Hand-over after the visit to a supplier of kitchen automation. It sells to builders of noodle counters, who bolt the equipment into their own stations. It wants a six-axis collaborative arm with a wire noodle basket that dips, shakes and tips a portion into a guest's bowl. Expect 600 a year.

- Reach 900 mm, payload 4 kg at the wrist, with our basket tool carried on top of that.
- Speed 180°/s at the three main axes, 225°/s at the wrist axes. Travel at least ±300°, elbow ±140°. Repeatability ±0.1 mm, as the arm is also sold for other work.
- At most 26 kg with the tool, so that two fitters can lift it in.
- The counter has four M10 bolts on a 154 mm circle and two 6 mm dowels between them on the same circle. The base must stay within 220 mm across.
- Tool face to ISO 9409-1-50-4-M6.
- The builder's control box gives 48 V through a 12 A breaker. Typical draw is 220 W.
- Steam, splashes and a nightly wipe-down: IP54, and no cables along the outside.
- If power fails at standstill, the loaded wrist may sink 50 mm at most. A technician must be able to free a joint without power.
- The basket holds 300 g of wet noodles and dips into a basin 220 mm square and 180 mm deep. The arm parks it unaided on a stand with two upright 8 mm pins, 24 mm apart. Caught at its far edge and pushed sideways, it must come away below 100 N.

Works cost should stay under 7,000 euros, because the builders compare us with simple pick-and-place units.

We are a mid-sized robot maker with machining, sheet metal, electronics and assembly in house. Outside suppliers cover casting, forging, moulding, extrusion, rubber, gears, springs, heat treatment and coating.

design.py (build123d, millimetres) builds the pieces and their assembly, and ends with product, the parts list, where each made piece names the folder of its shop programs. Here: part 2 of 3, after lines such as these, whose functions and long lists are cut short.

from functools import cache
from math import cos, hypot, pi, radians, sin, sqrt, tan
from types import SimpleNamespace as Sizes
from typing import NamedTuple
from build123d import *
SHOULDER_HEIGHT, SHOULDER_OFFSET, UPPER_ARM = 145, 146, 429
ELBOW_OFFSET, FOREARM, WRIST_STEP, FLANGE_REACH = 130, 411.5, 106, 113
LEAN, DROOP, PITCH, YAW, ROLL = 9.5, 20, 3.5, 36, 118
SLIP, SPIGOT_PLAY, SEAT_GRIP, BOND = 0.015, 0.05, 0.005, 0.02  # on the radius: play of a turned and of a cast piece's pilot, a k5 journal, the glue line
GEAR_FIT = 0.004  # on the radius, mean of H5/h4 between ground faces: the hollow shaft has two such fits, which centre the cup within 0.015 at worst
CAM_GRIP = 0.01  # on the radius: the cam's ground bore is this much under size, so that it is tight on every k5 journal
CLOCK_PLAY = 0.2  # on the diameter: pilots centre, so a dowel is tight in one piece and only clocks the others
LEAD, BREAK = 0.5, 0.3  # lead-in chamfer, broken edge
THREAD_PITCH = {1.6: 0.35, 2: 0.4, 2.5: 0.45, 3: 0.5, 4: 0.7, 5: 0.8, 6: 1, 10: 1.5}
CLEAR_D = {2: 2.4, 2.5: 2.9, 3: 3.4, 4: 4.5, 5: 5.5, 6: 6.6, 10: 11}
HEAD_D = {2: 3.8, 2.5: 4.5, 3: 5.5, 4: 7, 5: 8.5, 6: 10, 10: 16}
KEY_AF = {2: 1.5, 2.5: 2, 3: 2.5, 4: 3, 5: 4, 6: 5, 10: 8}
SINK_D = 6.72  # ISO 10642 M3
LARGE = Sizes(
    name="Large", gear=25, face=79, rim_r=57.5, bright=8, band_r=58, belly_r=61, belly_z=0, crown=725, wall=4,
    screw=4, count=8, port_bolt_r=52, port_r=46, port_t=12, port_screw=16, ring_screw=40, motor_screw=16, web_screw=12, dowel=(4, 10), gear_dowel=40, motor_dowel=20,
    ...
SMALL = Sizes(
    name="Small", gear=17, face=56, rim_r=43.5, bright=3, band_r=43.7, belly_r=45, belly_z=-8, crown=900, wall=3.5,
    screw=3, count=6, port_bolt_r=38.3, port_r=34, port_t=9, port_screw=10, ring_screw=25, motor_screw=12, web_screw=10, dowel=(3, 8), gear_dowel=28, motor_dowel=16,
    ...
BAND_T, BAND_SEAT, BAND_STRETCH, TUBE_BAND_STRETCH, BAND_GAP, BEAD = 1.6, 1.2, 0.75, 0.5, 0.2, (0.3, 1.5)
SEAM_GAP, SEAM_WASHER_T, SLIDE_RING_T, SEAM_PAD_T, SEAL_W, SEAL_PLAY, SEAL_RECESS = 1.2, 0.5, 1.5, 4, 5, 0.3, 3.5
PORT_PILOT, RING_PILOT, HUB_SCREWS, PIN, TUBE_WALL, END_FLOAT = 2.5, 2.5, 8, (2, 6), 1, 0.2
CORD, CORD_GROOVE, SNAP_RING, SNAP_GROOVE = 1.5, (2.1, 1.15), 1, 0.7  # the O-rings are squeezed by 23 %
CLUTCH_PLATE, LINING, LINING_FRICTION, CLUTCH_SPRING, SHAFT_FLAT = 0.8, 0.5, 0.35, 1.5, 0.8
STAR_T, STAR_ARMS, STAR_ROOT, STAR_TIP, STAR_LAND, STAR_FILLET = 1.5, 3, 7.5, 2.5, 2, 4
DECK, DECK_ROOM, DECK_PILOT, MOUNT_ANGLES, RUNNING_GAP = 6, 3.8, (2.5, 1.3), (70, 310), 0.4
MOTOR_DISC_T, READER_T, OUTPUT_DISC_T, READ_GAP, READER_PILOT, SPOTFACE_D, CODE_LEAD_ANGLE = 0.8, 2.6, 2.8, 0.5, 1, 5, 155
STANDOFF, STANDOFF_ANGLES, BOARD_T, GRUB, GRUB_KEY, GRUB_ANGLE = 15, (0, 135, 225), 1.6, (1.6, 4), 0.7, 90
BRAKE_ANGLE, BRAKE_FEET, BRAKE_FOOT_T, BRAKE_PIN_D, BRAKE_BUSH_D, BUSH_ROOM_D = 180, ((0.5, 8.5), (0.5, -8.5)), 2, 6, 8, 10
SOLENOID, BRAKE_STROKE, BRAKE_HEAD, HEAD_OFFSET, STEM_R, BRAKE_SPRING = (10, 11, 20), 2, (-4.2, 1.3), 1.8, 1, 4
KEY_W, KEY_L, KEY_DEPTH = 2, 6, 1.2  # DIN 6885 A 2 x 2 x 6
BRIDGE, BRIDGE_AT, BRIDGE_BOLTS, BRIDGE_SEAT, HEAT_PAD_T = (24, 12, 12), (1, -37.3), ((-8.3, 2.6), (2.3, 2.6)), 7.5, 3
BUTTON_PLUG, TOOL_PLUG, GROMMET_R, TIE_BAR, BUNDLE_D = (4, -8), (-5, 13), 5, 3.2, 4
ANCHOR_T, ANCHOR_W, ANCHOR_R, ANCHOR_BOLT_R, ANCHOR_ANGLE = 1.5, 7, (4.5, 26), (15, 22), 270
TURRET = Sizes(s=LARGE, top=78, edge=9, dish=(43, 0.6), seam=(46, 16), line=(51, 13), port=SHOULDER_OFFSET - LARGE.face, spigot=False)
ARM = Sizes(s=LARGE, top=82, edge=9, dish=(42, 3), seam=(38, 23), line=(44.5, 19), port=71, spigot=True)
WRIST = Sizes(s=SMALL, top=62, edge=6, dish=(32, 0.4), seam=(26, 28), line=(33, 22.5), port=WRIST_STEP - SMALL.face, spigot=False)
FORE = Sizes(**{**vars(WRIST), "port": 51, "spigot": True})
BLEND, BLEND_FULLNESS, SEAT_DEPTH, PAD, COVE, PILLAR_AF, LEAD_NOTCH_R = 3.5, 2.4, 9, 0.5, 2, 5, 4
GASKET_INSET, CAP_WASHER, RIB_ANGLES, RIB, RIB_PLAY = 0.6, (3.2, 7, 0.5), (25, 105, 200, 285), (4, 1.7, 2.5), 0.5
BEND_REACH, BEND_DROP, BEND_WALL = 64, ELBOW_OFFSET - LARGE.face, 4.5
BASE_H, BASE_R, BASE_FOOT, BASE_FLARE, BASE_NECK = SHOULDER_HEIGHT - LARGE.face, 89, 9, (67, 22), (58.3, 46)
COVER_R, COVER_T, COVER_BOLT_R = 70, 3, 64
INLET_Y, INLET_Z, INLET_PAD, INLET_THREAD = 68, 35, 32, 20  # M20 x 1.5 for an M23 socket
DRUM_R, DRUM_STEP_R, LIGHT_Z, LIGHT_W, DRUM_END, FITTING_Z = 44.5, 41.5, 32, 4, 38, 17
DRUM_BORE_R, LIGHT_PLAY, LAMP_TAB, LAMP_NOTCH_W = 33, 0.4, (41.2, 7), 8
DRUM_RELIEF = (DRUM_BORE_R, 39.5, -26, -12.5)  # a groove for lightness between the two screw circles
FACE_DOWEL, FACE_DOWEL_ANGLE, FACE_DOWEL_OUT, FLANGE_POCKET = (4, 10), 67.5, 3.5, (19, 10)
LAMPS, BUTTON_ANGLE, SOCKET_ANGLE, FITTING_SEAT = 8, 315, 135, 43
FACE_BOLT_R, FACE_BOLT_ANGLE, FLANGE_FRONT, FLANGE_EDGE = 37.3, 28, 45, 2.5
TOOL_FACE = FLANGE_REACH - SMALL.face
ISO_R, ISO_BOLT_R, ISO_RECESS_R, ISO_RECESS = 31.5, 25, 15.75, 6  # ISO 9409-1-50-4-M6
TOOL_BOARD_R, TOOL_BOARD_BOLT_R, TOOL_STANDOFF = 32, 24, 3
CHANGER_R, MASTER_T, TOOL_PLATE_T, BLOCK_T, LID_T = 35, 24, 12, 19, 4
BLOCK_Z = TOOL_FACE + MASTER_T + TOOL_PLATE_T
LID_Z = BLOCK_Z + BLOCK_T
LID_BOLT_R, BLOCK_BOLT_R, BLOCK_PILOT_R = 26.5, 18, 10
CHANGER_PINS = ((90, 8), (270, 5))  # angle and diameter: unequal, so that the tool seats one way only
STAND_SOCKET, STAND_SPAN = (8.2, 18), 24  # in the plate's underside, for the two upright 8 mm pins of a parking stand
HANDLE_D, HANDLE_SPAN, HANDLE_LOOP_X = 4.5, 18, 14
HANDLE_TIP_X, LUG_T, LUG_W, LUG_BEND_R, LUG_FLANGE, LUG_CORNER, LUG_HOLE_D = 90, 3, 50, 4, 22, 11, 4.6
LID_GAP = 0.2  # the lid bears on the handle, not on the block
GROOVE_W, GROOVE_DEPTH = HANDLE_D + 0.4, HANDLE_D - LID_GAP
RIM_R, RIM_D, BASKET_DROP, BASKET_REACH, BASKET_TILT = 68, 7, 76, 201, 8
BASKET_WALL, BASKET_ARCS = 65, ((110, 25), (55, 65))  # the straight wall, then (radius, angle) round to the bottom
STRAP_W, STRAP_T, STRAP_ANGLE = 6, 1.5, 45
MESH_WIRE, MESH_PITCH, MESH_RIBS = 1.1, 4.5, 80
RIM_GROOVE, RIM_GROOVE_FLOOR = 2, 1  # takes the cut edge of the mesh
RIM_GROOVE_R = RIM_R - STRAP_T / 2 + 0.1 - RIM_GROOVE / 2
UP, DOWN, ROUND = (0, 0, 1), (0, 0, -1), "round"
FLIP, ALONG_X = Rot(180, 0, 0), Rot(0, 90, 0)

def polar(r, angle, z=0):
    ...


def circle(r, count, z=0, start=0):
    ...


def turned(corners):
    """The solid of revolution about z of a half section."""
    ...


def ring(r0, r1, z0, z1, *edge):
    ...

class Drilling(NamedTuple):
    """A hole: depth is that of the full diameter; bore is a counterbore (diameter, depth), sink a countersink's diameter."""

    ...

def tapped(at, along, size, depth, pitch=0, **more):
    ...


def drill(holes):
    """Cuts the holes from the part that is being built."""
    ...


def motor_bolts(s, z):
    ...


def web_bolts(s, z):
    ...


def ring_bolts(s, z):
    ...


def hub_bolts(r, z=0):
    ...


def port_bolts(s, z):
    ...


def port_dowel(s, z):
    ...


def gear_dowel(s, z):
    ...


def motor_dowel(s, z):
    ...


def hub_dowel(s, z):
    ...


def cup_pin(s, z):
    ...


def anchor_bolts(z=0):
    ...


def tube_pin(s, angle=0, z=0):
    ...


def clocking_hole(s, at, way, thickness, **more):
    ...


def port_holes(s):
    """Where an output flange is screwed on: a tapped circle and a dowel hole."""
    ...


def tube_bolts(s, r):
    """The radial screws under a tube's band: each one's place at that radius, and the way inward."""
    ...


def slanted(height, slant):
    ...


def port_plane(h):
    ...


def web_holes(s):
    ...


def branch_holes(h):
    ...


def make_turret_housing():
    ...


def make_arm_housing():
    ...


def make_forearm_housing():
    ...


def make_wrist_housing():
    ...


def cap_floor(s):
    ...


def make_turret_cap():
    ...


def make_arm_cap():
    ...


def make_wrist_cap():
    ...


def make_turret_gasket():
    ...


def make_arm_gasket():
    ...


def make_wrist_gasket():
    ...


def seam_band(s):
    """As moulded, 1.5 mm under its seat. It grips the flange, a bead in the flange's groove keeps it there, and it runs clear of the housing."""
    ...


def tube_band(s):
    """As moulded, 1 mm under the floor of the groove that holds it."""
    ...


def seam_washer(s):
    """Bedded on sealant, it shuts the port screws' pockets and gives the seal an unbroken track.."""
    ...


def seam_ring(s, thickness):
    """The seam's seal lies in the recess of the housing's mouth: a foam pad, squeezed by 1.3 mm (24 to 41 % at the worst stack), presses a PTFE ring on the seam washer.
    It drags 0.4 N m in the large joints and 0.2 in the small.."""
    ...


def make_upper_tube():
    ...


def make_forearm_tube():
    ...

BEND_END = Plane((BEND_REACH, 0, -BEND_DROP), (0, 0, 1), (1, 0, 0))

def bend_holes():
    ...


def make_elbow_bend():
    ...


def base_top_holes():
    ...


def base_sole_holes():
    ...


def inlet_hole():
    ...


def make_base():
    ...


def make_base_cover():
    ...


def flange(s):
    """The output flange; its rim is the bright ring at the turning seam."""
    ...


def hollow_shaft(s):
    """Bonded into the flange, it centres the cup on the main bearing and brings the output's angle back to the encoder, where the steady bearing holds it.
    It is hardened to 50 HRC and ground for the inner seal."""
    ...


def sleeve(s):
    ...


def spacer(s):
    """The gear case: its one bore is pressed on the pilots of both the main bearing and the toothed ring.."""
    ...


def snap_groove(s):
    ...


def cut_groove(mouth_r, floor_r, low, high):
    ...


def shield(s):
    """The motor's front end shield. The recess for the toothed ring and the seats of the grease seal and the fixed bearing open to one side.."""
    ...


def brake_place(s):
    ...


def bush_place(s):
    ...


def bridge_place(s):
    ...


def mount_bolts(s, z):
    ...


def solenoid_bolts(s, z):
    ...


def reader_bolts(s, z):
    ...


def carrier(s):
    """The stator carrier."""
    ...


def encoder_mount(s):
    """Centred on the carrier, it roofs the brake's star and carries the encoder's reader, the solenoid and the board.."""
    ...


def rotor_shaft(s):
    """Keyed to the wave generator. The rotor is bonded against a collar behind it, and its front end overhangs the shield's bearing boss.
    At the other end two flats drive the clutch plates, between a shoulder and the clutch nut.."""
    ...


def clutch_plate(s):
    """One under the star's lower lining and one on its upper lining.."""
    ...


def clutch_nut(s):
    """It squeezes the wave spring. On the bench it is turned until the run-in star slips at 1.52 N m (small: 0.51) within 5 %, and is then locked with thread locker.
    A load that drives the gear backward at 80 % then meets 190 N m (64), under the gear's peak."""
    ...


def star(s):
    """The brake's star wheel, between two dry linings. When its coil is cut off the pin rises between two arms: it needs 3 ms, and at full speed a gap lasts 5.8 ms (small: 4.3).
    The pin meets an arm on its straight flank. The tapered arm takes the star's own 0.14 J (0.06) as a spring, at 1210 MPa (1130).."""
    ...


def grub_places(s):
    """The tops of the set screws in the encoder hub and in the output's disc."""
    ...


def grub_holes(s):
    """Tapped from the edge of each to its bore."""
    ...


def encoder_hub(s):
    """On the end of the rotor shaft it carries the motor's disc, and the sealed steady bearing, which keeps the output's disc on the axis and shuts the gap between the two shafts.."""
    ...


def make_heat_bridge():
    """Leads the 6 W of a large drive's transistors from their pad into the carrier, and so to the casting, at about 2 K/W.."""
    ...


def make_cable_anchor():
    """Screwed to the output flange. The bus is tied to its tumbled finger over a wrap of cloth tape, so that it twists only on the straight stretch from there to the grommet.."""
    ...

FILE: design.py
def drive_board(s):
    """Round, with a slot for a cable tie."""
    with BuildPart() as part:
        with BuildSketch():
            Circle(s.board_r)
            Circle(GROMMET_R, mode=Mode.SUBTRACT)
            with Locations(Rot(0, 0, BRAKE_ANGLE)):
                Rectangle(s.pin_r, GROMMET_R, align=(Align.MIN, Align.CENTER), mode=Mode.SUBTRACT)
            with Locations(Rot(0, 0, BRAKE_ANGLE) * Pos(s.pin_r - SOLENOID[0] / 2 - 1, 0)):
                RectangleRounded(s.board_r, SOLENOID[1] + 2, 1, align=(Align.MIN, Align.CENTER), mode=Mode.SUBTRACT)
            with Locations((s.board_r - TIE_BAR - 0.8, 0)):
                SlotOverall(5, 1.6, rotation=90, mode=Mode.SUBTRACT)
            for peg in s.socket_pegs:
                with Locations(peg):
                    Circle(0.8, mode=Mode.SUBTRACT)
            with Locations([polar(s.standoff_r, a) for a in STANDOFF_ANGLES]):
                Circle(1.35, mode=Mode.SUBTRACT)
        extrude(amount=BOARD_T)
    return part.part


# ================================================================ joint modules: bought parts
def cord_groove(r, z, way):
    """The corners, from the inside outward, of an O-ring's groove in the face at z; way is +1 or -1 into the metal."""
    width, depth = CORD_GROOVE
    return [(r, z), (r, z + way * depth), (r + width, z + way * depth), (r + width, z)]


def case_cords(s):
    return [Pos(0, 0, z + way * CORD_GROOVE[1] / 2) for z, way in ((s.spacer_z, -1), (s.spline_z, 1), (s.plate_z, -1))]


def o_ring(r):
    with BuildPart() as part:
        Torus(r + CORD / 2, CORD / 2)
    return part.part


def roller_holes(s):
    """Blind, so that no grease passes. By friction the cup's screws hold 275 N m (small: 78), and the flange's 270 (110)."""
    return [*(tapped(p, DOWN, s.cup_screw[0], s.cup_screw[1] - s.boss + 1.6) for p in hub_bolts(s.cup_bolt_r, s.spacer_z)),
            *(tapped(p, UP, s.hub_screw[0], s.hub_seat + s.hub_screw[1] - s.roller_z + 1.4) for p in hub_bolts(s.hub_bolt_r, s.roller_z))]


def roller_inner(s):
    low, high, middle, r = s.roller_z, s.spacer_z, (s.roller_z + s.spacer_z) / 2, s.race_r - 0.02
    with BuildPart() as part:
        add(turned([(s.hub_r, low, LEAD), *cord_groove(s.hub_cord_r, low, 1), (r, low), (r, middle - 2.5), (r + 2.5, middle), (r, middle + 2.5), (r, high), (s.hub_r, high, LEAD)]))
        drill([*roller_holes(s), Drilling(hub_dowel(s, low), UP, s.dowel[0], s.dowel[1] / 2), Drilling(cup_pin(s, high), DOWN, PIN[0], PIN[1] - 2)])
    return part.part


def roller_outer(s):
    low, high, middle, r, pilot_r, lip_r = s.roller_z, s.spacer_z, (s.roller_z + s.spacer_z) / 2, s.race_r, s.pilot_r - GEAR_FIT, s.cup_r + 1.3
    with BuildPart() as part:
        add(turned([(r, low), (s.case_r - SLIP, low, BREAK), (s.case_r - SLIP, high, LEAD), *cord_groove(s.case_cord_r, high, -1)[::-1], (pilot_r, high), (pilot_r, high + RING_PILOT, BREAK),
                    (lip_r, high + RING_PILOT), (lip_r, high), (r, high), (r, middle + 2.5), (r + 2.5, middle), (r, middle - 2.5)]))
        drill([*(Drilling(p, UP, CLEAR_D[s.screw], s.roller[2], bore=(HEAD_D[s.screw] + 0.5, s.ring_seat - low)) for p in ring_bolts(s, low)),
               Drilling(gear_dowel(s, high), DOWN, s.dowel[0], high - s.gear_dowel_z)])
    return part.part


def spline_holes(s):
    return [*(tapped(p, UP, s.screw, s.spline) for p in ring_bolts(s, s.spline_z)), *(tapped(p, DOWN, s.screw, s.spline) for p in motor_bolts(s, s.plate_z))]


def circular_spline(s):
    low, high, r, case_r, pilot_r = s.spline_z, s.plate_z, s.cup_r + 1.15, s.case_r - 0.3, s.pilot_r - GEAR_FIT
    with BuildPart() as part:
        add(turned([(r, low - RING_PILOT, BREAK), (pilot_r, low - RING_PILOT, BREAK), (pilot_r, low), *cord_groove(s.case_cord_r, low, 1), (case_r, low), (case_r, high),
                    *cord_groove(s.case_cord_r, high, -1)[::-1], (pilot_r, high), (pilot_r, high + RING_PILOT, BREAK), (r, high + RING_PILOT, BREAK)]))
        drill([*spline_holes(s), clocking_hole(s, gear_dowel(s, high), DOWN, s.spline)])
    return part.part


def flexspline(s):
    low, r = s.spacer_z, s.cup_r
    with BuildPart() as part:
        add(turned([(s.hub_r, low, BREAK), (s.boss_r, low), (s.boss_r, low + 1), (r + 0.5, low + 1, 0.8), (r + 0.5, s.shaft_z - 0.5), (r + 1.1, s.shaft_z), (r + 1.1, s.cam_top), (r, s.cam_top),
                    (r, low + 1.6, 0.6), (s.boss_r, low + 1.6), (s.boss_r, low + s.boss), (s.hub_r, low + s.boss)]))
        drill([*(Drilling(p, UP, CLEAR_D[s.cup_screw[0]], s.boss) for p in hub_bolts(s.cup_bolt_r, low)), Drilling(cup_pin(s, low), UP, PIN[0] + CLOCK_PLAY, s.boss)])
    return part.part


def wave_generator(s):
    """The oval cam with its flexible bearing, drawn round. The shaft seal runs on its ground hub, whose nose clamps the front bearing's inner ring."""
    r, bore_r, hub_r, seat_r, seat = s.cup_r - 0.05, s.bearing[0] / 2 - CAM_GRIP, s.seal[0] / 2, s.tube_seal[1] / 2, s.cam_z + s.tube_seal[2]
    nose_r, nose = bore_r + 1.6, s.front_z - SNAP_RING - 0.5
    with BuildPart() as part:
        add(turned([(seat_r, s.cam_z, BREAK), (hub_r, s.cam_z), (hub_r, s.shaft_z), (r, s.shaft_z, LEAD), (r, s.cam_top, LEAD), (hub_r, s.cam_top), (hub_r, nose - 2), (nose_r, nose), (nose_r, s.front_z),
                    (bore_r, s.front_z, BREAK), (bore_r, seat + 1), (seat_r - 1, seat + 1), (seat_r - 1, seat), (seat_r, seat)]))
        with BuildSketch(Plane.XY.offset(s.shaft_z)):
            with Locations((0, bore_r)):
                Rectangle(KEY_W, KEY_W)
        extrude(amount=s.front_z - s.shaft_z, mode=Mode.SUBTRACT)
    return part.part


def stator(s):
    low, high, r = s.stack_z, s.stack_z + s.stack, s.stator_r
    return turned([(s.gap_r + 0.5, low - s.winding, 1), (r - 2, low - s.winding, 1), (r - 2, low), (r, low, LEAD), (r, high, LEAD), (r - 1.5, high), (r - 1.5, high + s.winding, BREAK),
                   (s.gap_r + 0.5, high + s.winding, 1), (s.gap_r + 0.5, high), (s.gap_r, high), (s.gap_r, low), (s.gap_r + 0.5, low)])


def rotor(s):
    return ring(s.rotor_r, s.gap_r - 0.4, s.stack_z - 1, s.stack_z + s.stack + 1, LEAD)


def inner_ring(size):
    return ring(size[0] / 2, (size[0] + size[1]) / 4 - 0.02, 0, size[2], BREAK)


def outer_ring(size):
    return ring((size[0] + size[1]) / 4, size[1] / 2, 0, size[2], BREAK)


def lip_seal(size):
    inner, outer, width = size[0] / 2, size[1] / 2, size[2]
    return turned([(outer - 1, 0), (outer, 0), (outer, width, LEAD), (inner + 1, width), (inner, 1.2), (inner, 0.5), (inner + 0.8, 0.5), (inner + 1.6, width - 1), (outer - 1, width - 1)])


def snap_ring(s):
    mouth_r, floor_r, low, _ = snap_groove(s)
    with BuildPart() as part:
        with BuildSketch(Plane.XY.offset(low)):
            Circle(floor_r)
            Circle(mouth_r - 1.2, mode=Mode.SUBTRACT)
            Rectangle(2 * floor_r, 5, align=(Align.MIN, Align.CENTER), mode=Mode.SUBTRACT)
        extrude(amount=SNAP_RING)
    return part.part


def motor_code_disc(s):
    return ring(s.disc_bore_r, s.code_r, s.disc_z, s.disc_z + MOTOR_DISC_T)


def reader(s):
    """Its shielded coils scan the disc on each side all round, so that neither dust and oil nor a small shift off the axis is read as angle."""
    with BuildPart() as part:
        add(ring(s.disc_bore_r + 0.6, s.reader_r, s.reader_z, s.reader_z + READER_T))
        with Locations(reader_bolts(s, s.reader_z)):
            Hole(CLEAR_D[2] / 2)
    return part.part


def output_code_disc(s):
    """Set on a feeler gauge over the reader. Its lip keeps the sleeve in the hollow shaft."""
    collar_r, lip, top = s.hub_r + 1, s.code_top + 0.3, s.code_top + 0.8
    with BuildPart() as part:
        add(turned([(s.hub_r, s.output_z, 0.1), (s.code_r, s.output_z), (s.code_r, s.code_top), (collar_r, s.code_top), (collar_r, top), (s.way_r, top, BREAK), (s.way_r, lip), (s.hub_r, lip)]))
        drill(grub_holes(s)[1:])
    return part.part


def make_grommet():
    """It holds the bus wires on the axis, so that they twist along the hollow shaft and not at their plugs."""
    bore_r, lip_r = BUNDLE_D / 2, GROMMET_R + 0.7
    return turned([(bore_r, -1, BREAK), (lip_r, -1, LEAD), (lip_r, 0), (GROMMET_R, 0), (GROMMET_R, BOARD_T), (lip_r, BOARD_T), (lip_r, BOARD_T + 1, LEAD), (bore_r, BOARD_T + 1, BREAK)])


def make_heat_pad():
    with BuildPart() as part:
        Box(*BRIDGE[:2], HEAT_PAD_T, align=(Align.CENTER, Align.CENTER, Align.MIN))
    return part.part


def make_key():
    with BuildPart() as part:
        with BuildSketch(Plane.YZ):
            SlotOverall(KEY_L, KEY_W, rotation=90)
        extrude(amount=KEY_W)
    return part.part


def make_solenoid():
    with BuildPart() as part:
        with BuildSketch(Plane.XY.offset(DECK)):
            RectangleRounded(*SOLENOID[:2], 1)
        extrude(amount=SOLENOID[2])
        with BuildSketch(Plane.XY.offset(DECK)):
            with Locations((BRAKE_FEET[0][0], 0)):
                SlotCenterToCenter(2 * BRAKE_FEET[0][1], 5.6, rotation=90)
        extrude(amount=BRAKE_FOOT_T)
        with Locations(*BRAKE_FEET):
            Hole(CLEAR_D[2.5] / 2)
        Hole(STEM_R + 0.03)
    return part.part


def make_brake_pin():
    """Drawn released: the solenoid holds its head down in the bush, under the star, and the arms pass the stem. The head stands inward of the stem,
    so that it reaches 3.4 mm along an arm. Engaged, 3.5 mm of it stay in the bush."""
    top = DECK + SOLENOID[2] + BRAKE_SPRING
    with BuildPart() as part:
        add(turned([(0, 0), (STEM_R, 0), (STEM_R, top), (3, top), (3, top + 1), (0, top + 1)]))
        add(Pos(-HEAD_OFFSET, 0) * ring(0, BRAKE_PIN_D / 2 - SLIP, *BRAKE_HEAD, 0.1))
    return part.part


def brake_bush(s):
    bore_r, r, low, high = BRAKE_PIN_D / 2, BRAKE_BUSH_D / 2, s.rear_z - s.back_z, BRAKE_HEAD[1]
    return turned([(bore_r, low), (r, low, BREAK), (r, 0), (r + 0.5, 0), (r + 0.5, high), (bore_r, high, 0.1)])


def make_brake_spring():
    return ring(1.8, 2.2, 0, BRAKE_SPRING)


# ================================================================ joint modules: the two sizes
def make_large_flange():
    return flange(LARGE)


def make_small_flange():
    return flange(SMALL)


def make_large_hollow_shaft():
    return hollow_shaft(LARGE)


def make_small_hollow_shaft():
    return hollow_shaft(SMALL)


def make_large_sleeve():
    return sleeve(LARGE)


def make_small_sleeve():
    return sleeve(SMALL)


def make_large_spacer():
    return spacer(LARGE)


def make_small_spacer():
    return spacer(SMALL)


def make_large_shield():
    return shield(LARGE)


def make_small_shield():
    return shield(SMALL)


def make_large_carrier():
    return carrier(LARGE)


def make_small_carrier():
    return carrier(SMALL)


def make_large_rotor_shaft():
    return rotor_shaft(LARGE)


def make_small_rotor_shaft():
    return rotor_shaft(SMALL)


def make_large_star():
    return star(LARGE)


def make_small_star():
    return star(SMALL)


def make_large_clutch_plate():
    return clutch_plate(LARGE)


def make_small_clutch_plate():
    return clutch_plate(SMALL)


def make_large_clutch_nut():
    return clutch_nut(LARGE)


def make_small_clutch_nut():
    return clutch_nut(SMALL)


def make_large_encoder_hub():
    return encoder_hub(LARGE)


def make_small_encoder_hub():
    return encoder_hub(SMALL)


def make_large_encoder_mount():
    return encoder_mount(LARGE)


def make_small_encoder_mount():
    return encoder_mount(SMALL)


def make_large_drive_board():
    return drive_board(LARGE)


def make_small_drive_board():
    return drive_board(SMALL)


def make_large_seam_band():
    return seam_band(LARGE)


def make_small_seam_band():
    return seam_band(SMALL)


def make_large_tube_band():
    return tube_band(LARGE)


def make_small_tube_band():
    return tube_band(SMALL)


def make_large_seam_washer():
    return seam_washer(LARGE)


def make_small_seam_washer():
    return seam_washer(SMALL)


def make_large_slide_ring():
    return seam_ring(LARGE, SLIDE_RING_T)


def make_small_slide_ring():
    return seam_ring(SMALL, SLIDE_RING_T)


def make_large_seam_pad():
    return seam_ring(LARGE, SEAM_PAD_T)


def make_small_seam_pad():
    return seam_ring(SMALL, SEAM_PAD_T)


# ================================================================ end module
def drum_section():
    shoulder, seat = LIGHT_PLAY - LIGHT_Z, -PORT_PILOT - 0.5
    return [(DRUM_BORE_R, -DRUM_END, BREAK), (DRUM_STEP_R - SLIP, -DRUM_END, LEAD), (DRUM_STEP_R - SLIP, shoulder), (DRUM_R, shoulder, BREAK), (DRUM_R, 0, 1), (SMALL.port_r, 0, LEAD),
            (SMALL.port_r, seat), (DRUM_BORE_R, seat)]


def face_dowel(z):
    return polar(FACE_BOLT_R, FACE_DOWEL_ANGLE, z)


def drum_face_holes():
    return [*(tapped(p, UP, 4, 9) for p in circle(FACE_BOLT_R, 4, -DRUM_END, FACE_BOLT_ANGLE)), Drilling(face_dowel(-DRUM_END), UP, FACE_DOWEL[0], FACE_DOWEL[1] - FACE_DOWEL_OUT + 0.5, ream=True)]


def fitting_hole(angle):
    return tapped(polar(DRUM_R, angle, -FITTING_Z), polar(-1, angle), 8, DRUM_R - DRUM_RELIEF[1] + 1.5, 0.5, bore=(12, DRUM_R - FITTING_SEAT))


def make_drum():
    """The tool board's lamps reach the light ring through open notches in its end."""
    with BuildPart() as part:
        add(turned(drum_section()))
        cut_groove(*DRUM_RELIEF)
        with BuildSketch(Plane.XY.offset(-DRUM_END)):
            with PolarLocations(FACE_BOLT_R, LAMPS):
                Rectangle(2 * (DRUM_STEP_R - DRUM_BORE_R), LAMP_NOTCH_W)
        extrude(amount=DRUM_END - LIGHT_Z, mode=Mode.SUBTRACT)
        drill([*port_holes(SMALL), *drum_face_holes(), fitting_hole(BUTTON_ANGLE), fitting_hole(SOCKET_ANGLE)])
    return part.part


def make_light_ring():
    return ring(DRUM_STEP_R + 0.2, DRUM_R, 0, LIGHT_W)


def tool_flange_section():
    back, pocket_r, floor = -LIGHT_Z - LIGHT_W, FLANGE_POCKET[0], -DRUM_END - FLANGE_POCKET[1]
    return [(ISO_RECESS_R, -TOOL_FACE, LEAD), (ISO_R, -TOOL_FACE, LEAD), (ISO_R, -FLANGE_FRONT), (DRUM_R, -FLANGE_FRONT, FLANGE_EDGE, ROUND), (DRUM_R, back, BREAK), (DRUM_STEP_R, back, BREAK),
            (DRUM_STEP_R, -DRUM_END), (pocket_r, -DRUM_END), (pocket_r, floor), (0, floor), (0, ISO_RECESS - TOOL_FACE), (ISO_RECESS_R, ISO_RECESS - TOOL_FACE)]


def tool_face_holes():
    return [*(tapped(p, UP, 6, 11) for p in circle(ISO_BOLT_R, 4, -TOOL_FACE, 45)), Drilling(polar(ISO_BOLT_R, 0, -TOOL_FACE), UP, 6, 7.5, ream=True),
            *(Drilling(p, UP, CLEAR_D[4], FLANGE_FRONT - DRUM_END + 0.5, bore=(7.5, 4.2)) for p in circle(FACE_BOLT_R, 4, -FLANGE_FRONT, FACE_BOLT_ANGLE))]


def tool_board_bolts(z=0):
    return circle(TOOL_BOARD_BOLT_R, 4, z, 180 / LAMPS)


def tool_back_holes():
    """The dowel's hole is reamed, so that the flange goes on one way only and without play."""
    return [*(tapped(p, DOWN, 2.5, 7) for p in tool_board_bolts(-DRUM_END)), Drilling(face_dowel(-DRUM_END), DOWN, FACE_DOWEL[0], FACE_DOWEL_OUT + 1, ream=True)]


def make_tool_flange():
    with BuildPart() as part:
        add(turned(tool_flange_section()))
        drill(tool_face_holes() + tool_back_holes())
    return part.part


def make_tool_board():
    with BuildPart() as part:
        with BuildSketch() as outline:
            with PolarLocations(TOOL_BOARD_R, LAMPS):
                Rectangle(TOOL_BOARD_R, LAMP_TAB[1])
            Circle(LAMP_TAB[0], mode=Mode.INTERSECT)
            Circle(TOOL_BOARD_R)
            fillet([v for v in outline.vertices() if hypot(v.X, v.Y) < TOOL_BOARD_R + 1], 1)
            with Locations(tool_board_bolts()):
                Circle(1.35, mode=Mode.SUBTRACT)
        extrude(amount=BOARD_T)
    return part.part


def make_button():
    return turned([(0, -12), (4, -12), (4, 0), (5.5, 0), (5.5, 1.8, 0.8), (3.2, 1.8), (3.2, 1), (2.8, 1), (2.8, 2.2, BREAK), (0, 2.2)])


def make_tool_socket():
    return turned([(0, -12), (4, -12), (4, 0), (5.5, 0), (5.5, 1.5), (4.5, 1.5), (4.5, 4.5, LEAD), (0, 4.5)])


def make_inlet_socket():
    with BuildPart() as part:
        add(turned([(0, -12), (INLET_THREAD / 2, -12, LEAD), (INLET_THREAD / 2, 0), (11.5, 0), (11.5, 24, LEAD), (10, 24), (10, 12), (0, 12)]))
        with BuildSketch():
            RegularPolygon(12, 6, major_radius=False)
        extrude(amount=8)
    return part.part


# ================================================================ tool changer, handle and basket
def make_changer_master():
    grooves = [corner for z in (-MASTER_T * 2 / 3, -MASTER_T / 3) for corner in ((CHANGER_R, z - 0.6), (CHANGER_R - 0.8, z), (CHANGER_R, z + 0.6))]
    with BuildPart() as part:
        add(turned([(0, 5 - MASTER_T), (12, 5 - MASTER_T), (12, -MASTER_T, 1), (CHANGER_R, -MASTER_T, LEAD), *grooves, (CHANGER_R, 0, LEAD), (ISO_RECESS_R - SLIP, 0), (ISO_RECESS_R - SLIP, 4, LEAD), (0, 4)]))
        drill([*(Drilling(p, UP, CLEAR_D[6], MASTER_T, bore=(11, MASTER_T - 11)) for p in circle(ISO_BOLT_R, 4, -MASTER_T, 45)), Drilling(polar(ISO_BOLT_R, 0), DOWN, 6, 7),
               *(Drilling(polar(ISO_BOLT_R, angle, -MASTER_T), UP, d, 6) for angle, d in CHANGER_PINS)])
    return part.part


def block_bolts(z):
    return circle(BLOCK_BOLT_R, 3, z)


def changer_plate_holes():
    return [tapped(p, UP, 4, 9) for p in block_bolts(-TOOL_PLATE_T)]

def make_changer_plate():
    with BuildPart() as part:
        add(turned([(0, 3 - TOOL_PLATE_T), (BLOCK_PILOT_R, 3 - TOOL_PLATE_T), (BLOCK_PILOT_R, -TOOL_PLATE_T, LEAD), (CHANGER_R, -TOOL_PLATE_T, LEAD), (CHANGER_R, 0, LEAD), (11.95, 0), (11.95, 4, 1), (0, 4)]))
        for angle, d in CHANGER_PINS:
            with Locations(polar(ISO_BOLT_R, angle, 2.5)):
                Cone(d / 2 - 0.05, d / 2 - 0.5, 5)
        mouth = sqrt(CHANGER_R**2 - (STAND_SPAN / 2) ** 2)
        drill(changer_plate_holes() + [Drilling(Vector(-CHANGER_R, y, -TOOL_PLATE_T / 2), (1, 0, 0), STAND_SOCKET[0], CHANGER_R - mouth + STAND_SOCKET[1]) for y in (STAND_SPAN / 2, -STAND_SPAN / 2)])
    return part.part


def handle_block_section():
    return [(0, -BLOCK_T), (CHANGER_R, -BLOCK_T, BREAK), (CHANGER_R, 0, LEAD), (BLOCK_PILOT_R - SLIP, 0), (BLOCK_PILOT_R - SLIP, 2.5, LEAD), (0, 2.5)]


def handle_block_holes():
    return [*(Drilling(p, UP, CLEAR_D[4], BLOCK_T + 0.5, bore=(7.5, 6)) for p in block_bolts(-BLOCK_T)), *(tapped(p, UP, 3, 9) for p in circle(LID_BOLT_R, 4, -BLOCK_T, 45))]


def make_handle_block():
    with BuildPart() as part:
        add(turned(handle_block_section()))
        with BuildSketch(Plane.XY.offset(-BLOCK_T)):
            with Locations((-HANDLE_LOOP_X - CHANGER_R, 0)):
                SlotCenterToCenter(2 * CHANGER_R, HANDLE_SPAN + GROOVE_W)
                SlotCenterToCenter(2 * CHANGER_R, HANDLE_SPAN - GROOVE_W, mode=Mode.SUBTRACT)
        extrude(amount=GROOVE_DEPTH, mode=Mode.SUBTRACT)
        drill(handle_block_holes())
    return part.part


def lid_section():
    return [(0, -LID_T), (CHANGER_R, -LID_T, LEAD), (CHANGER_R, 0, BREAK), (0, 0)]


def lid_holes():
    return [Drilling(p, UP, CLEAR_D[3], LID_T + 0.5, bore=(6.5, LID_T / 2)) for p in circle(LID_BOLT_R, 4, -LID_T, 45)]


def make_handle_lid():
    with BuildPart() as part:
        add(turned(lid_section()))
        drill(lid_holes())
    return part.part


# The basket's origin is the middle of its rim; z points to its bottom and x toward the wrist.
BASKET = Pos(-BASKET_DROP, 0, -BASKET_REACH) * Rot(0, BASKET_TILT - 90, 0)
HANDLE_Z = -LID_Z + GROOVE_DEPTH - HANDLE_D / 2
LEG_WAY, LUG_SEAT_R = Vector(-sin(radians(BASKET_TILT)), 0, cos(radians(BASKET_TILT))), RIM_R - 0.5


def make_handle():
    with BuildPart() as part:
        with BuildLine() as path:
            for y in (HANDLE_SPAN / 2, -HANDLE_SPAN / 2):
                Line((-HANDLE_TIP_X, y), (-HANDLE_LOOP_X, y))
            ThreePointArc((-HANDLE_LOOP_X, HANDLE_SPAN / 2), (HANDLE_SPAN / 2 - HANDLE_LOOP_X, 0), (-HANDLE_LOOP_X, -HANDLE_SPAN / 2))
        wire = path.wire()
        with BuildSketch(Plane(wire @ 0, z_dir=wire % 0)):
            Circle(HANDLE_D / 2)
        sweep(path=wire)
    return part.part


def beside_legs(distance, z):
    """The point at the depth z of the basket that lies so far outward of the handle's legs."""
    return Vector((BASKET_REACH + HANDLE_Z + distance) / LEG_WAY.Z, 0, 0) + LEG_WAY * (z / LEG_WAY.Z)


def lug_corners():
    """The outer and the inner corner of the lug's bend."""
    face = LUG_HOLE_D / 2 + BOND
    return beside_legs(face + LUG_T, RIM_D / 2), beside_legs(face, RIM_D / 2 + LUG_T)


def lug_holes():
    return [Drilling(beside_legs(0, RIM_D / 2 - 0.5) + Vector(0, y, 0), LEG_WAY, LUG_HOLE_D, LUG_T + 2 * LUG_BEND_R) for y in (HANDLE_SPAN / 2, -HANDLE_SPAN / 2)]


def make_basket_lug():
    """Welded along 50 mm under the rim. The handle's legs pass its holes and are welded only at their tips, so that they stay hard where they bend most.
    Lug and rim bear 75 N on the far side of the full basket, at which the changer's magnet lets go, and the legs 125 N.."""
    outer, inner = lug_corners()
    tip, across = inner + LEG_WAY * LUG_FLANGE, Vector(0, LUG_T, 0).cross(LEG_WAY)
    with BuildPart() as part:
        with BuildSketch(Plane.XZ) as side:
            Polygon((RIM_R / 2, outer.Z), *((p.X, p.Z) for p in (outer, tip + across, tip, inner)), (RIM_R / 2, inner.Z), align=None)
            for corner, radius in ((inner, LUG_BEND_R), (outer, LUG_BEND_R + LUG_T)):
                fillet(side.vertices().sort_by_distance((corner.X, corner.Z))[0], radius)
        extrude(amount=LUG_W / 2, both=True)
        chamfer(part.edges().filter_by(Axis(tip, across)), LUG_CORNER)
        Hole(LUG_SEAT_R)
        drill(lug_holes())
    return part.part


def make_basket_rim():
    with BuildPart() as part:
        Torus(RIM_R, RIM_D / 2)
        add(ring(RIM_GROOVE_R - RIM_GROOVE / 2, RIM_GROOVE_R + RIM_GROOVE / 2, RIM_GROOVE_FLOOR, RIM_D), mode=Mode.SUBTRACT)
    return part.part


def basket_line(inset=0, deeper=0):
    """The basket's side from under the rim to the middle of its bottom, as (radius, depth)."""
    with BuildLine() as line:
        last = Line((RIM_R - inset, RIM_D / 2), (RIM_R - inset, BASKET_WALL + deeper))
        for radius, angle in BASKET_ARCS:
            last = JernArc(last @ 1, last % 1, radius - inset, angle)
        Line(last @ 1, (0, (last @ 1).Y))
    return line.wire()


def basket_strip(outer, inner, deeper=0):
    """The face between two such lines."""
    lines = [basket_line(inset, deeper) for inset in (outer, inner)]
    return Face(Wire([*lines[0].edges(), *lines[1].edges(), *(Edge.make_line(lines[0] @ end, lines[1] @ end) for end in (0, 1))]))


def strap(deeper):
    with BuildPart() as part:
        extrude(Plane.XZ * basket_strip(-STRAP_T / 2, STRAP_T / 2, deeper), STRAP_W / 2, both=True)
        mirror(about=Plane.YZ)
    return part.part


def make_inner_strap():
    return strap(0)


def make_outer_strap():
    return strap(STRAP_T)


def make_mesh():
    """The drawn cup of woven wire: hoops over ribs, without their crimp, and a hem that lies in the rim.."""
    line = basket_line(STRAP_T / 2 + MESH_WIRE / 2)
    wires = ring(RIM_GROOVE_R - RIM_GROOVE / 2 + 0.1, RIM_GROOVE_R + RIM_GROOVE / 2 - 0.1, RIM_GROOVE_FLOOR, RIM_D / 2).solids()
    for k in range(int(line.length / MESH_PITCH)):
        share = (MESH_WIRE / 2 + k * MESH_PITCH) / line.length
        middle, along = line @ share, (line % share) * (MESH_WIRE / 2)
        wires += turned([(middle.X + x, middle.Y + y) for x, y in ((along.X, along.Y), (-along.Y, along.X), (-along.X, -along.Y), (along.Y, -along.X))]).solids()
    inset = STRAP_T / 2 + MESH_WIRE
    rib = Solid.extrude(Plane.XZ.offset(MESH_WIRE / 2) * basket_strip(inset, inset + 0.7), (0, MESH_WIRE, 0))
    ribs = [rib.split(Plane.YZ.offset(end), Keep.TOP) for end in (6, 30, 15, 30)]
    return Compound([*wires, *(ribs[k % 4].rotate(Axis.Z, k * 360 / MESH_RIBS) for k in range(MESH_RIBS))])


# ================================================================ screws, dowels and pillars
def socketed(section, top, across, depth):
    with BuildPart() as part:
        add(turned(section))
        with BuildSketch(Plane.XY.offset(top)):
            RegularPolygon(across / 2, 6, major_radius=False)
        extrude(amount=-depth, mode=Mode.SUBTRACT)
    return part.part


@cache
def cap_screw(d, length):
    return socketed([(0, -length), (d / 2, -length, 0.1 * d), (d / 2, 0), (HEAD_D[d] / 2, 0), (HEAD_D[d] / 2, d, 0.1 * d), (0, d)], d, KEY_AF[d], 0.55 * d)


@cache
def sunk_screw(length):
    return socketed([(0, -length), (1.5, -length, BREAK), (1.5, 1.5 - SINK_D / 2), (SINK_D / 2, 0), (0, 0)], 0, 2, 1.3)


def button_screw(length):
    return socketed([(0, -length), (1.5, -length, BREAK), (1.5, 0), (2.85, 0), (2.85, 0.3), (2.3, 1.1), (1.3, 1.65), (0, 1.65)], 1.65, 2, 1.1)


def bush(size):
    return ring(size[0] / 2, size[1] / 2, 0, size[2])


def set_screw(d, length):
    return socketed([(0, -length), (d / 2, -length, 0.2 * d), (d / 2, 0), (0, 0)], 0, GRUB_KEY, 0.75 * d)


def clutch_ring(s, thickness, inset=0):
    """Bore, outside and thickness of a lining or of the wave spring."""
    return (round(2 * s.end_r + 0.3, 1), 2 * (s.clutch_r - inset), thickness)


def dowel(d, length):
    return ring(0, d / 2, 0, length, BREAK)


def pillar(d, across, length):
    """A hexagon spacer with a stud below and a tapped hole above."""
    with BuildPart() as part:
        with BuildSketch():
            RegularPolygon(across / 2, 6, major_radius=False, rotation=30)
        extrude(amount=length)
        add(ring(0, d / 2, -5, 0))
        with Locations((0, 0, length)):
            Hole(d / 2, 7)
    return part.part


def make_board_spacer():
    return ring(1.35, 2.5, 0, TOOL_STANDOFF)


# ================================================================ places
NEXT_WRIST = Location(Plane((0, 0, -WRIST_STEP), (0, 0, 1), (1, 0, 0)))
J1 = Location(Plane((0, 0, SHOULDER_HEIGHT), (0, -1, 0), (0, 0, 1)))
J2 = Location(Plane((0, -SHOULDER_OFFSET, SHOULDER_HEIGHT), (0, 0, 1), (0, -1, 0))) * Rot(0, 0, -LEAN)
J3 = J2 * Pos(UPPER_ARM, 0, 0) * Rot(0, 0, 180)
BEND = J3 * Pos(0, 0, -LARGE.face) * Rot(0, 0, 90 - DROOP + LEAN)
J4 = BEND * Pos(FOREARM, 0, -BEND_DROP) * Rot(0, 180, 0)
J5 = J4 * Rot(0, 0, 90 - DROOP + PITCH) * NEXT_WRIST
J6 = J5 * Rot(0, 0, YAW) * NEXT_WRIST
TOOL = J6 * Pos(0, 0, -SMALL.face) * Rot(0, 0, -ROLL)


def joint(number, h, place, output, home):
    """at: the housing; module: what is fixed in it; output: what turns with the flange; home: the angle to the controller's zero."""
    return Sizes(name=f"J{number}", number=number, k=(number - 1) % 3, h=h, s=h.s, at=place, module=place * Pos(0, 0, -h.s.face), output=output, home=home)


JOINTS = [
    joint(1, TURRET, J1, Pos(0, 0, BASE_H), 0),
    joint(2, ARM, J2, J1 * port_plane(TURRET).location, LEAN),
    joint(3, ARM, J3, BEND, 90 + DROOP - LEAN),
    joint(4, FORE, J4, J5 * port_plane(WRIST).location, DROOP - PITCH - 90),
    joint(5, WRIST, J5, J6 * port_plane(WRIST).location, -YAW),
    joint(6, WRIST, J6, TOOL, ROLL),
]
BIG, LITTLE = JOINTS[:3], JOINTS[3:]
UPPER_ENDS = [place * port_plane(ARM).location for place in (J2, J3)]
FOREARM_ENDS = [BEND * BEND_END.location, J4 * port_plane(FORE).location]
INLET = Location(Plane((0, INLET_Y, INLET_Z), z_dir=(0, 1, 0)))
BUTTON, SOCKET = (TOOL * Rot(0, 0, angle) * Pos(FITTING_SEAT, 0, -FITTING_Z) * ALONG_X for angle in (BUTTON_ANGLE, SOCKET_ANGLE))


def at(places, piece):
    return [place * piece for place in places]


def fixed(joints, piece, *places):
    return [j.module * place * piece for j in joints for place in places or [Pos()]]


def turning(joints, piece, *places):
    return [j.output * place * piece for j in joints for place in places or [Pos()]]


def standing(points):
    return [Pos(p) for p in points]


def stacked(*heights):
    return [Pos(0, 0, z) for z in heights]


def hanging(points):
    return [Pos(p) * FLIP for p in points]


def radial(ends, s):
    return [end * Plane(p, z_dir=-way).location for end in ends for p, way in tube_bolts(s, s.tube_r - BAND_SEAT)]


def on_pillars(s, z):
    return [Rot(0, 0, angle) * Pos(s.pillar_r, 0, z) for angle in s.pillar_angles]


if __name__ == "__main__":
    L, S = LARGE, SMALL
    assembly = Compound(children=[
        Pos() * make_base(),  # Base-1
        Pos(0, 0, 0.5) * make_base_cover(),  # Base cover-1
        *at(hanging(circle(COVER_BOLT_R, 4, 0.5)), sunk_screw(8)),  # Cover screw
        INLET * make_inlet_socket(),  # Inlet socket-1
        *turning(JOINTS, make_cable_anchor(), Rot(0, 0, ANCHOR_ANGLE)),  # Cable anchor
        *turning(JOINTS, cap_screw(3, 5), *hanging(anchor_bolts(-ANCHOR_T))),  # Anchor screw
        J1 * make_turret_housing(),  # Turret housing-1
        *at((J2, J3), make_arm_housing()),  # Arm housing
        J4 * make_forearm_housing(),  # Forearm housing-1
        *at((J5, J6), make_wrist_housing()),  # Wrist housing
        J1 * make_turret_cap(),  # Turret cap-1
        *at((J2, J3), make_arm_cap()),  # Arm cap
        *at((J4, J5, J6), make_wrist_cap()),  # Wrist cap
        J1 * slanted(*TURRET.seam).location * make_turret_gasket(),  # Turret gasket-1
        *at([place * slanted(*ARM.seam).location for place in (J2, J3)], make_arm_gasket()),  # Arm gasket
        *at([place * slanted(*WRIST.seam).location for place in (J4, J5, J6)], make_wrist_gasket()),  # Wrist gasket
        *at([j.at * place for j in JOINTS for place in on_pillars(j.s, cap_floor(j.s))], bush(CAP_WASHER)),  # Cap washer
        *at([j.at * place for j in JOINTS for place in on_pillars(j.s, cap_floor(j.s) + CAP_WASHER[2])], button_screw(8)),  # Cap screw
        UPPER_ENDS[0] * make_upper_tube(),  # Upper tube-1
        BEND * make_elbow_bend(),  # Elbow bend-1
        FOREARM_ENDS[0] * make_forearm_tube(),  # Forearm tube-1
        *at(UPPER_ENDS, make_large_tube_band()),  # Large tube band
        *at(FOREARM_ENDS, make_small_tube_band()),  # Small tube band
        *at(radial(UPPER_ENDS, L), sunk_screw(10)),  # Upper tube screw
        *at(radial(FOREARM_ENDS, S), sunk_screw(10)),  # Forearm tube screw
        *at([end * Pos(tube_pin(s, z=0.5 - PIN[1] / 2)) for ends, s in ((UPPER_ENDS, L), (FOREARM_ENDS, S)) for end in ends], dowel(*PIN)),  # Tube pin
        *turning(BIG, make_large_flange()),  # Large flange
        *turning(BIG, make_large_hollow_shaft()),  # Large hollow shaft
        *turning(BIG, make_large_sleeve()),  # Large sleeve
        *turning(BIG, make_large_seam_band()),  # Large seam band
        *turning(BIG, make_large_seam_washer(), Pos(0, 0, L.flange_top)),  # Large seam washer
        *fixed(BIG, make_large_seam_pad(), Pos(0, 0, L.flange_top + SEAM_WASHER_T + SLIDE_RING_T)),  # Large seam pad
        *fixed(BIG, make_large_slide_ring(), Pos(0, 0, L.flange_top + SEAM_WASHER_T)),  # Large slide ring
        *turning(BIG, roller_inner(L)),  # Large main bearing inner
        *turning(BIG, flexspline(L)),  # Large flexspline
        *turning(BIG, cap_screw(*L.cup_screw), *standing(hub_bolts(L.cup_bolt_r, L.spacer_z + L.boss))),  # Large cup screw
        *turning(BIG, o_ring(L.hub_cord_r), Pos(0, 0, L.roller_z + CORD_GROOVE[1] / 2)),  # Large hub O-ring
        *fixed(BIG, output_code_disc(L)),  # Large output encoder disc
        *turning(BIG, dowel(*L.dowel), Pos(port_dowel(L, -L.dowel[1] / 2)), Pos(hub_dowel(L, L.roller_z - L.dowel[1] / 2))),  # Large dowel
        *turning(BIG, cap_screw(L.screw, L.port_screw), *standing(port_bolts(L, L.port_seat))),  # Large port screw
        *turning(BIG, cap_screw(*L.hub_screw), *hanging(hub_bolts(L.hub_bolt_r, L.hub_seat))),  # Large hub screw
        *fixed(BIG, roller_outer(L)),  # Large main bearing outer
        *fixed(BIG, make_large_spacer()),  # Large spacer
        *fixed(BIG, circular_spline(L)),  # Large circular spline
        *fixed(BIG, make_large_shield()),  # Large shield
        *fixed(BIG, make_large_carrier()),  # Large carrier
        *fixed(BIG, stator(L)),  # Large stator
        *fixed(BIG, lip_seal(L.seal), Pos(0, 0, L.seal_z)),  # Large shaft seal
        *fixed(BIG, outer_ring(L.bearing), Pos(0, 0, L.front_z), Pos(0, 0, L.rear_z)),  # Large rotor bearing outer
        *fixed(BIG, inner_ring(L.bearing), Pos(0, 0, L.front_z), Pos(0, 0, L.rear_z)),  # Large rotor bearing inner
        *fixed(BIG, snap_ring(L)),  # Large snap ring
        *fixed(BIG, o_ring(L.case_cord_r), *case_cords(L)),  # Large case O-ring
        *fixed(BIG, lip_seal(L.tube_seal), Pos(0, 0, L.cam_z)),  # Large inner seal
        *fixed(BIG, wave_generator(L)),  # Large wave generator
        *fixed(BIG, make_large_rotor_shaft()),  # Large rotor shaft
        *fixed(BIG, rotor(L)),  # Large rotor
        *fixed(BIG, make_large_star(), Pos(0, 0, L.star_z)),  # Large star
        *fixed(BIG, make_large_clutch_plate(), *stacked(L.clutch_z, L.spring_z - CLUTCH_PLATE)),  # Large clutch plate
        *fixed(BIG, bush(clutch_ring(L, LINING)), *stacked(L.star_z - LINING, L.star_z + STAR_T)),  # Large friction washer
        *fixed(BIG, bush(clutch_ring(L, CLUTCH_SPRING, 1)), Pos(0, 0, L.spring_z)),  # Large wave spring
        *fixed(BIG, make_large_clutch_nut(), Pos(0, 0, L.nut_z)),  # Large clutch nut
        *fixed(BIG, brake_bush(L), bush_place(L)),  # Large brake bush
        *fixed(BIG, motor_code_disc(L)),  # Large motor encoder disc
        *fixed(BIG, make_large_encoder_hub()),  # Large encoder hub
        *fixed(BIG, outer_ring(L.steady), Pos(0, 0, L.steady_z)),  # Large steady bearing outer
        *fixed(BIG, inner_ring(L.steady), Pos(0, 0, L.steady_z)),  # Large steady bearing inner
        *fixed(BIG, make_large_encoder_mount()),  # Large encoder mount
        *fixed(BIG, reader(L)),  # Large encoder reader
        *fixed(BIG, make_large_drive_board(), Pos(0, 0, L.board_z)),  # Large drive board
        *fixed(BIG, cap_screw(L.screw, L.ring_screw), *hanging(ring_bolts(L, L.ring_seat))),  # Large ring screw
        *fixed(BIG, cap_screw(L.screw, L.motor_screw), *standing(motor_bolts(L, L.motor_seat))),  # Large motor screw
        *fixed(BIG, dowel(L.dowel[0], L.gear_dowel), Pos(gear_dowel(L, L.gear_dowel_z))),  # Large gear dowel
        *fixed(BIG, dowel(L.dowel[0], L.motor_dowel), Pos(motor_dowel(L, L.plate_z))),  # Large motor dowel
        *fixed(BIG, cap_screw(L.screw, L.web_screw), *standing(web_bolts(L, L.web_top))),  # Large web screw
        *fixed(BIG, pillar(3, PILLAR_AF, L.pillar), *on_pillars(L, L.web_top)),  # Large pillar
        *turning(LITTLE, make_small_flange()),  # Small flange
        *turning(LITTLE, make_small_hollow_shaft()),  # Small hollow shaft
        *turning(LITTLE, make_small_sleeve()),  # Small sleeve
        *turning(LITTLE, make_small_seam_band()),  # Small seam band
        *turning(LITTLE, make_small_seam_washer(), Pos(0, 0, S.flange_top)),  # Small seam washer
        *fixed(LITTLE, make_small_seam_pad(), Pos(0, 0, S.flange_top + SEAM_WASHER_T + SLIDE_RING_T)),  # Small seam pad
        *fixed(LITTLE, make_small_slide_ring(), Pos(0, 0, S.flange_top + SEAM_WASHER_T)),  # Small slide ring
        *turning(LITTLE, roller_inner(S)),  # Small main bearing inner
        *turning(LITTLE, flexspline(S)),  # Small flexspline
        *turning(LITTLE, cap_screw(*S.cup_screw), *standing(hub_bolts(S.cup_bolt_r, S.spacer_z + S.boss))),  # Small cup screw
        *turning(LITTLE, o_ring(S.hub_cord_r), Pos(0, 0, S.roller_z + CORD_GROOVE[1] / 2)),  # Small hub O-ring
        *fixed(LITTLE, output_code_disc(S)),  # Small output encoder disc
        *turning(LITTLE, dowel(*S.dowel), Pos(port_dowel(S, -S.dowel[1] / 2)), Pos(hub_dowel(S, S.roller_z - S.dowel[1] / 2))),  # Small dowel
        *turning(LITTLE, cap_screw(S.screw, S.port_screw), *standing(port_bolts(S, S.port_seat))),  # Small port screw
        *turning(LITTLE, cap_screw(*S.hub_screw), *hanging(hub_bolts(S.hub_bolt_r, S.hub_seat))),  # Small hub screw
        *fixed(LITTLE, roller_outer(S)),  # Small main bearing outer
        *fixed(LITTLE, make_small_spacer()),  # Small spacer
        *fixed(LITTLE, circular_spline(S)),  # Small circular spline
        *fixed(LITTLE, make_small_shield()),  # Small shield
        *fixed(LITTLE, make_small_carrier()),  # Small carrier
        *fixed(LITTLE, stator(S)),  # Small stator
        *fixed(LITTLE, lip_seal(S.seal), Pos(0, 0, S.seal_z)),  # Small shaft seal
        *fixed(LITTLE, outer_ring(S.bearing), Pos(0, 0, S.front_z), Pos(0, 0, S.rear_z)),  # Small rotor bearing outer
        *fixed(LITTLE, inner_ring(S.bearing), Pos(0, 0, S.front_z), Pos(0, 0, S.rear_z)),  # Small rotor bearing inner
        *fixed(LITTLE, snap_ring(S)),  # Small snap ring
        *fixed(LITTLE, o_ring(S.case_cord_r), *case_cords(S)),  # Small case O-ring
        *fixed(LITTLE, lip_seal(S.tube_seal), Pos(0, 0, S.cam_z)),  # Small inner seal
        *fixed(LITTLE, wave_generator(S)),  # Small wave generator
        *fixed(LITTLE, make_small_rotor_shaft()),  # Small rotor shaft
        *fixed(LITTLE, rotor(S)),  # Small rotor
        *fixed(LITTLE, make_small_star(), Pos(0, 0, S.star_z)),  # Small star
        *fixed(LITTLE, make_small_clutch_plate(), *stacked(S.clutch_z, S.spring_z - CLUTCH_PLATE)),  # Small clutch plate
        *fixed(LITTLE, bush(clutch_ring(S, LINING)), *stacked(S.star_z - LINING, S.star_z + STAR_T)),  # Small friction washer
        *fixed(LITTLE, bush(clutch_ring(S, CLUTCH_SPRING, 1)), Pos(0, 0, S.spring_z)),  # Small wave spring
        *fixed(LITTLE, make_small_clutch_nut(), Pos(0, 0, S.nut_z)),  # Small clutch nut
        *fixed(LITTLE, brake_bush(S), bush_place(S)),  # Small brake bush
        *fixed(LITTLE, motor_code_disc(S)),  # Small motor encoder disc
        *fixed(LITTLE, make_small_encoder_hub()),  # Small encoder hub
        *fixed(LITTLE, outer_ring(S.steady), Pos(0, 0, S.steady_z)),  # Small steady bearing outer
        *fixed(LITTLE, inner_ring(S.steady), Pos(0, 0, S.steady_z)),  # Small steady bearing inner
        *fixed(LITTLE, make_small_encoder_mount()),  # Small encoder mount
        *fixed(LITTLE, reader(S)),  # Small encoder reader
        *fixed(LITTLE, make_small_drive_board(), Pos(0, 0, S.board_z)),  # Small drive board
        *fixed(LITTLE, cap_screw(S.screw, S.ring_screw), *hanging(ring_bolts(S, S.ring_seat))),  # Small ring screw
        *fixed(LITTLE, cap_screw(S.screw, S.motor_screw), *standing(motor_bolts(S, S.motor_seat))),  # Small motor screw
        *fixed(LITTLE, dowel(S.dowel[0], S.gear_dowel), Pos(gear_dowel(S, S.gear_dowel_z))),  # Small gear dowel
        *fixed(LITTLE, dowel(S.dowel[0], S.motor_dowel), Pos(motor_dowel(S, S.plate_z))),  # Small motor dowel
        *fixed(LITTLE, cap_screw(S.screw, S.web_screw), *standing(web_bolts(S, S.web_top))),  # Small web screw
        *fixed(LITTLE, pillar(3, PILLAR_AF, S.pillar), *on_pillars(S, S.web_top)),  # Small pillar
        *at([j.module * Pos(0, j.s.journal_r - KEY_DEPTH, j.s.key_z) * Rot(0, 0, 90) for j in JOINTS], make_key()),  # Key
        *at([j.output * Pos(cup_pin(j.s, j.s.spacer_z + 2 - PIN[1])) for j in JOINTS], dowel(*PIN)),  # Cup pin
        *at([j.module * place for j in JOINTS for place in grub_places(j.s)], set_screw(*GRUB)),  # Encoder screw
        *at([j.module * Pos(0, 0, j.s.board_z) for j in JOINTS], make_grommet()),  # Grommet
        *fixed(BIG, make_heat_bridge(), bridge_place(L)),  # Heat bridge
        *fixed(BIG, cap_screw(2.5, 12), *(bridge_place(L) * Pos(*bolt, BRIDGE_SEAT) for bolt in BRIDGE_BOLTS)),  # Bridge screw
        *fixed(BIG, make_heat_pad(), bridge_place(L) * Pos(0, 0, BRIDGE[2])),  # Heat pad
        *at([j.module * Pos(p) for j in JOINTS for p in mount_bolts(j.s, j.s.deck_z)], cap_screw(2.5, 10)),  # Mount screw
        *at([j.module * Pos(p) for j in JOINTS for p in reader_bolts(j.s, j.s.reader_z + READER_T)], cap_screw(2, 6)),  # Reader screw
        *at([j.module * brake_place(j.s) for j in JOINTS], make_solenoid()),  # Brake solenoid
        *at([j.module * brake_place(j.s) for j in JOINTS], make_brake_pin()),  # Brake pin
        *at([j.module * brake_place(j.s) * Pos(0, 0, DECK + SOLENOID[2]) for j in JOINTS], make_brake_spring()),  # Brake spring
        *at([j.module * Pos(p) for j in JOINTS for p in solenoid_bolts(j.s, j.s.deck_z + BRAKE_FOOT_T)], cap_screw(2.5, 12)),  # Solenoid screw
        *at([j.module * Rot(0, 0, a) * Pos(j.s.standoff_r, 0, j.s.deck_z) for j in JOINTS for a in STANDOFF_ANGLES], pillar(2.5, 4.5, STANDOFF)),  # Board standoff
        *at([j.module * Pos(polar(j.s.standoff_r, a, j.s.board_z + BOARD_T)) for j in JOINTS for a in STANDOFF_ANGLES], cap_screw(2.5, 6)),  # Board screw
        TOOL * make_drum(),  # Drum-1
        TOOL * Pos(0, 0, -LIGHT_Z - LIGHT_W) * make_light_ring(),  # Light ring-1
        TOOL * make_tool_flange(),  # Tool flange-1
        TOOL * Pos(face_dowel(-DRUM_END - FACE_DOWEL_OUT)) * dowel(*FACE_DOWEL),  # Face dowel-1
        *at([TOOL * p for p in hanging(circle(FACE_BOLT_R, 4, 4.2 - FLANGE_FRONT, FACE_BOLT_ANGLE))], cap_screw(4, 10)),  # Face screw
        TOOL * Pos(0, 0, TOOL_STANDOFF - DRUM_END) * make_tool_board(),  # Tool board-1
        *at([TOOL * p for p in standing(tool_board_bolts(-DRUM_END))], make_board_spacer()),  # Board spacer
        *at([TOOL * p for p in standing(tool_board_bolts(TOOL_STANDOFF + BOARD_T - DRUM_END))], cap_screw(2.5, 10)),  # Tool board screw
        BUTTON * make_button(),  # Guiding button-1
        SOCKET * make_tool_socket(),  # Tool socket-1
        TOOL * Pos(ISO_BOLT_R, 0, -TOOL_FACE - 6) * dowel(6, 12),  # Tool dowel-1
        TOOL * Pos(0, 0, -TOOL_FACE) * make_changer_master(),  # Changer master-1
        *at([TOOL * p for p in hanging(circle(ISO_BOLT_R, 4, -TOOL_FACE - 11, 45))], cap_screw(6, 20)),  # Changer screw
        TOOL * Pos(0, 0, -TOOL_FACE - MASTER_T) * make_changer_plate(),  # Changer plate-1
        TOOL * Pos(0, 0, -BLOCK_Z) * make_handle_block(),  # Handle block-1
        *at([TOOL * p for p in hanging(block_bolts(6 - LID_Z))], cap_screw(4, 20)),  # Block screw
        TOOL * Pos(0, 0, -LID_Z - LID_GAP) * make_handle_lid(),  # Handle lid-1
        *at([TOOL * p for p in hanging(circle(LID_BOLT_R, 4, -LID_Z - LID_GAP - LID_T / 2, 45))], cap_screw(3, 10)),  # Lid screw
        TOOL * Pos(0, 0, HANDLE_Z) * make_handle(),  # Handle-1
        TOOL * BASKET * make_basket_rim(),  # Basket rim-1
        TOOL * BASKET * make_basket_lug(),  # Basket lug-1
        TOOL * BASKET * Rot(0, 0, STRAP_ANGLE) * make_inner_strap(),  # Inner strap-1
        TOOL * BASKET * Rot(0, 0, -STRAP_ANGLE) * make_outer_strap(),  # Outer strap-1
        TOOL * BASKET * make_mesh(),  # Mesh-1
    ])

    # ============================================================ pieces
    def threads(holes):
        return [{"male": False, "d": h.tap, "pitch": h.pitch, "from": h.at + Vector(h.along) * (h.bore[1] if h.bore else 0), "to": h.at + Vector(h.along) * h.tap_depth} for h in holes if h.tap]

    def stud(d, pitch, length):
        return {"male": True, "d": d, "pitch": pitch, "from": [0, 0, 0], "to": [0, 0, -length]}

    def pillar_threads(d, length):
        return [stud(d, THREAD_PITCH[d], 5), *threads([tapped(Vector(0, 0, length), DOWN, d, 7)])]

    def by(size):
        return " x ".join(f"{value:g}" for value in size)

    pieces = {}

    def made(name, material, finish, holes=()):
        pieces[name] = {"folder": name.lower().replace(" ", "_"), "material": material, "finish": finish, **({"threads": threads(holes)} if holes else {})}

    def bought(name, what, finish=None, grams=None, **more):
        pieces[name] = {"bought": what, **({"finish": finish, "grams": grams} if finish else {}), **more}

    CAST, BAR, STAINLESS, WHITE = "aluminium A356", "aluminium 6061-T6", "stainless steel 304", "#f3eee8 paint"
    made("Base", CAST, "#a9abad paint", [*base_top_holes(), *base_sole_holes(), inlet_hole()])
    made("Base cover", "aluminium 5052-H32", "aluminium")
    for name, h in (("Turret", TURRET), ("Arm", ARM), ("Forearm", FORE), ("Wrist", WRIST)):
        made(f"{name} housing", CAST, WHITE, web_holes(h.s) + branch_holes(h))
    for name in ("Turret", "Arm", "Wrist"):
        made(f"{name} cap", "PC-ABS", "#f3eee8 plastic")
        made(f"{name} gasket", "foam", "#dcd8d2 plastic")
    made("Upper tube", CAST, WHITE)
    made("Elbow bend", CAST, WHITE, port_holes(L) + bend_holes())
    made("Forearm tube", CAST, WHITE)
    made("Drum", BAR, "aluminium", [*port_holes(S), *drum_face_holes(), fitting_hole(BUTTON_ANGLE), fitting_hole(SOCKET_ANGLE)])
    made("Light ring", "acrylic", "#b4c4f5 plastic")  # its play is filled with clear silicone, which seals the lamps' notches and isn't drawn
    made("Tool flange", BAR, "aluminium", tool_face_holes() + tool_back_holes())
    made("Tool board", "FR4", "green plastic")
    made("Heat bridge", BAR, "aluminium")
    made("Cable anchor", "aluminium 5052-H32", "aluminium")
    made("Handle block", BAR, "#4b423d anodised aluminium", handle_block_holes())
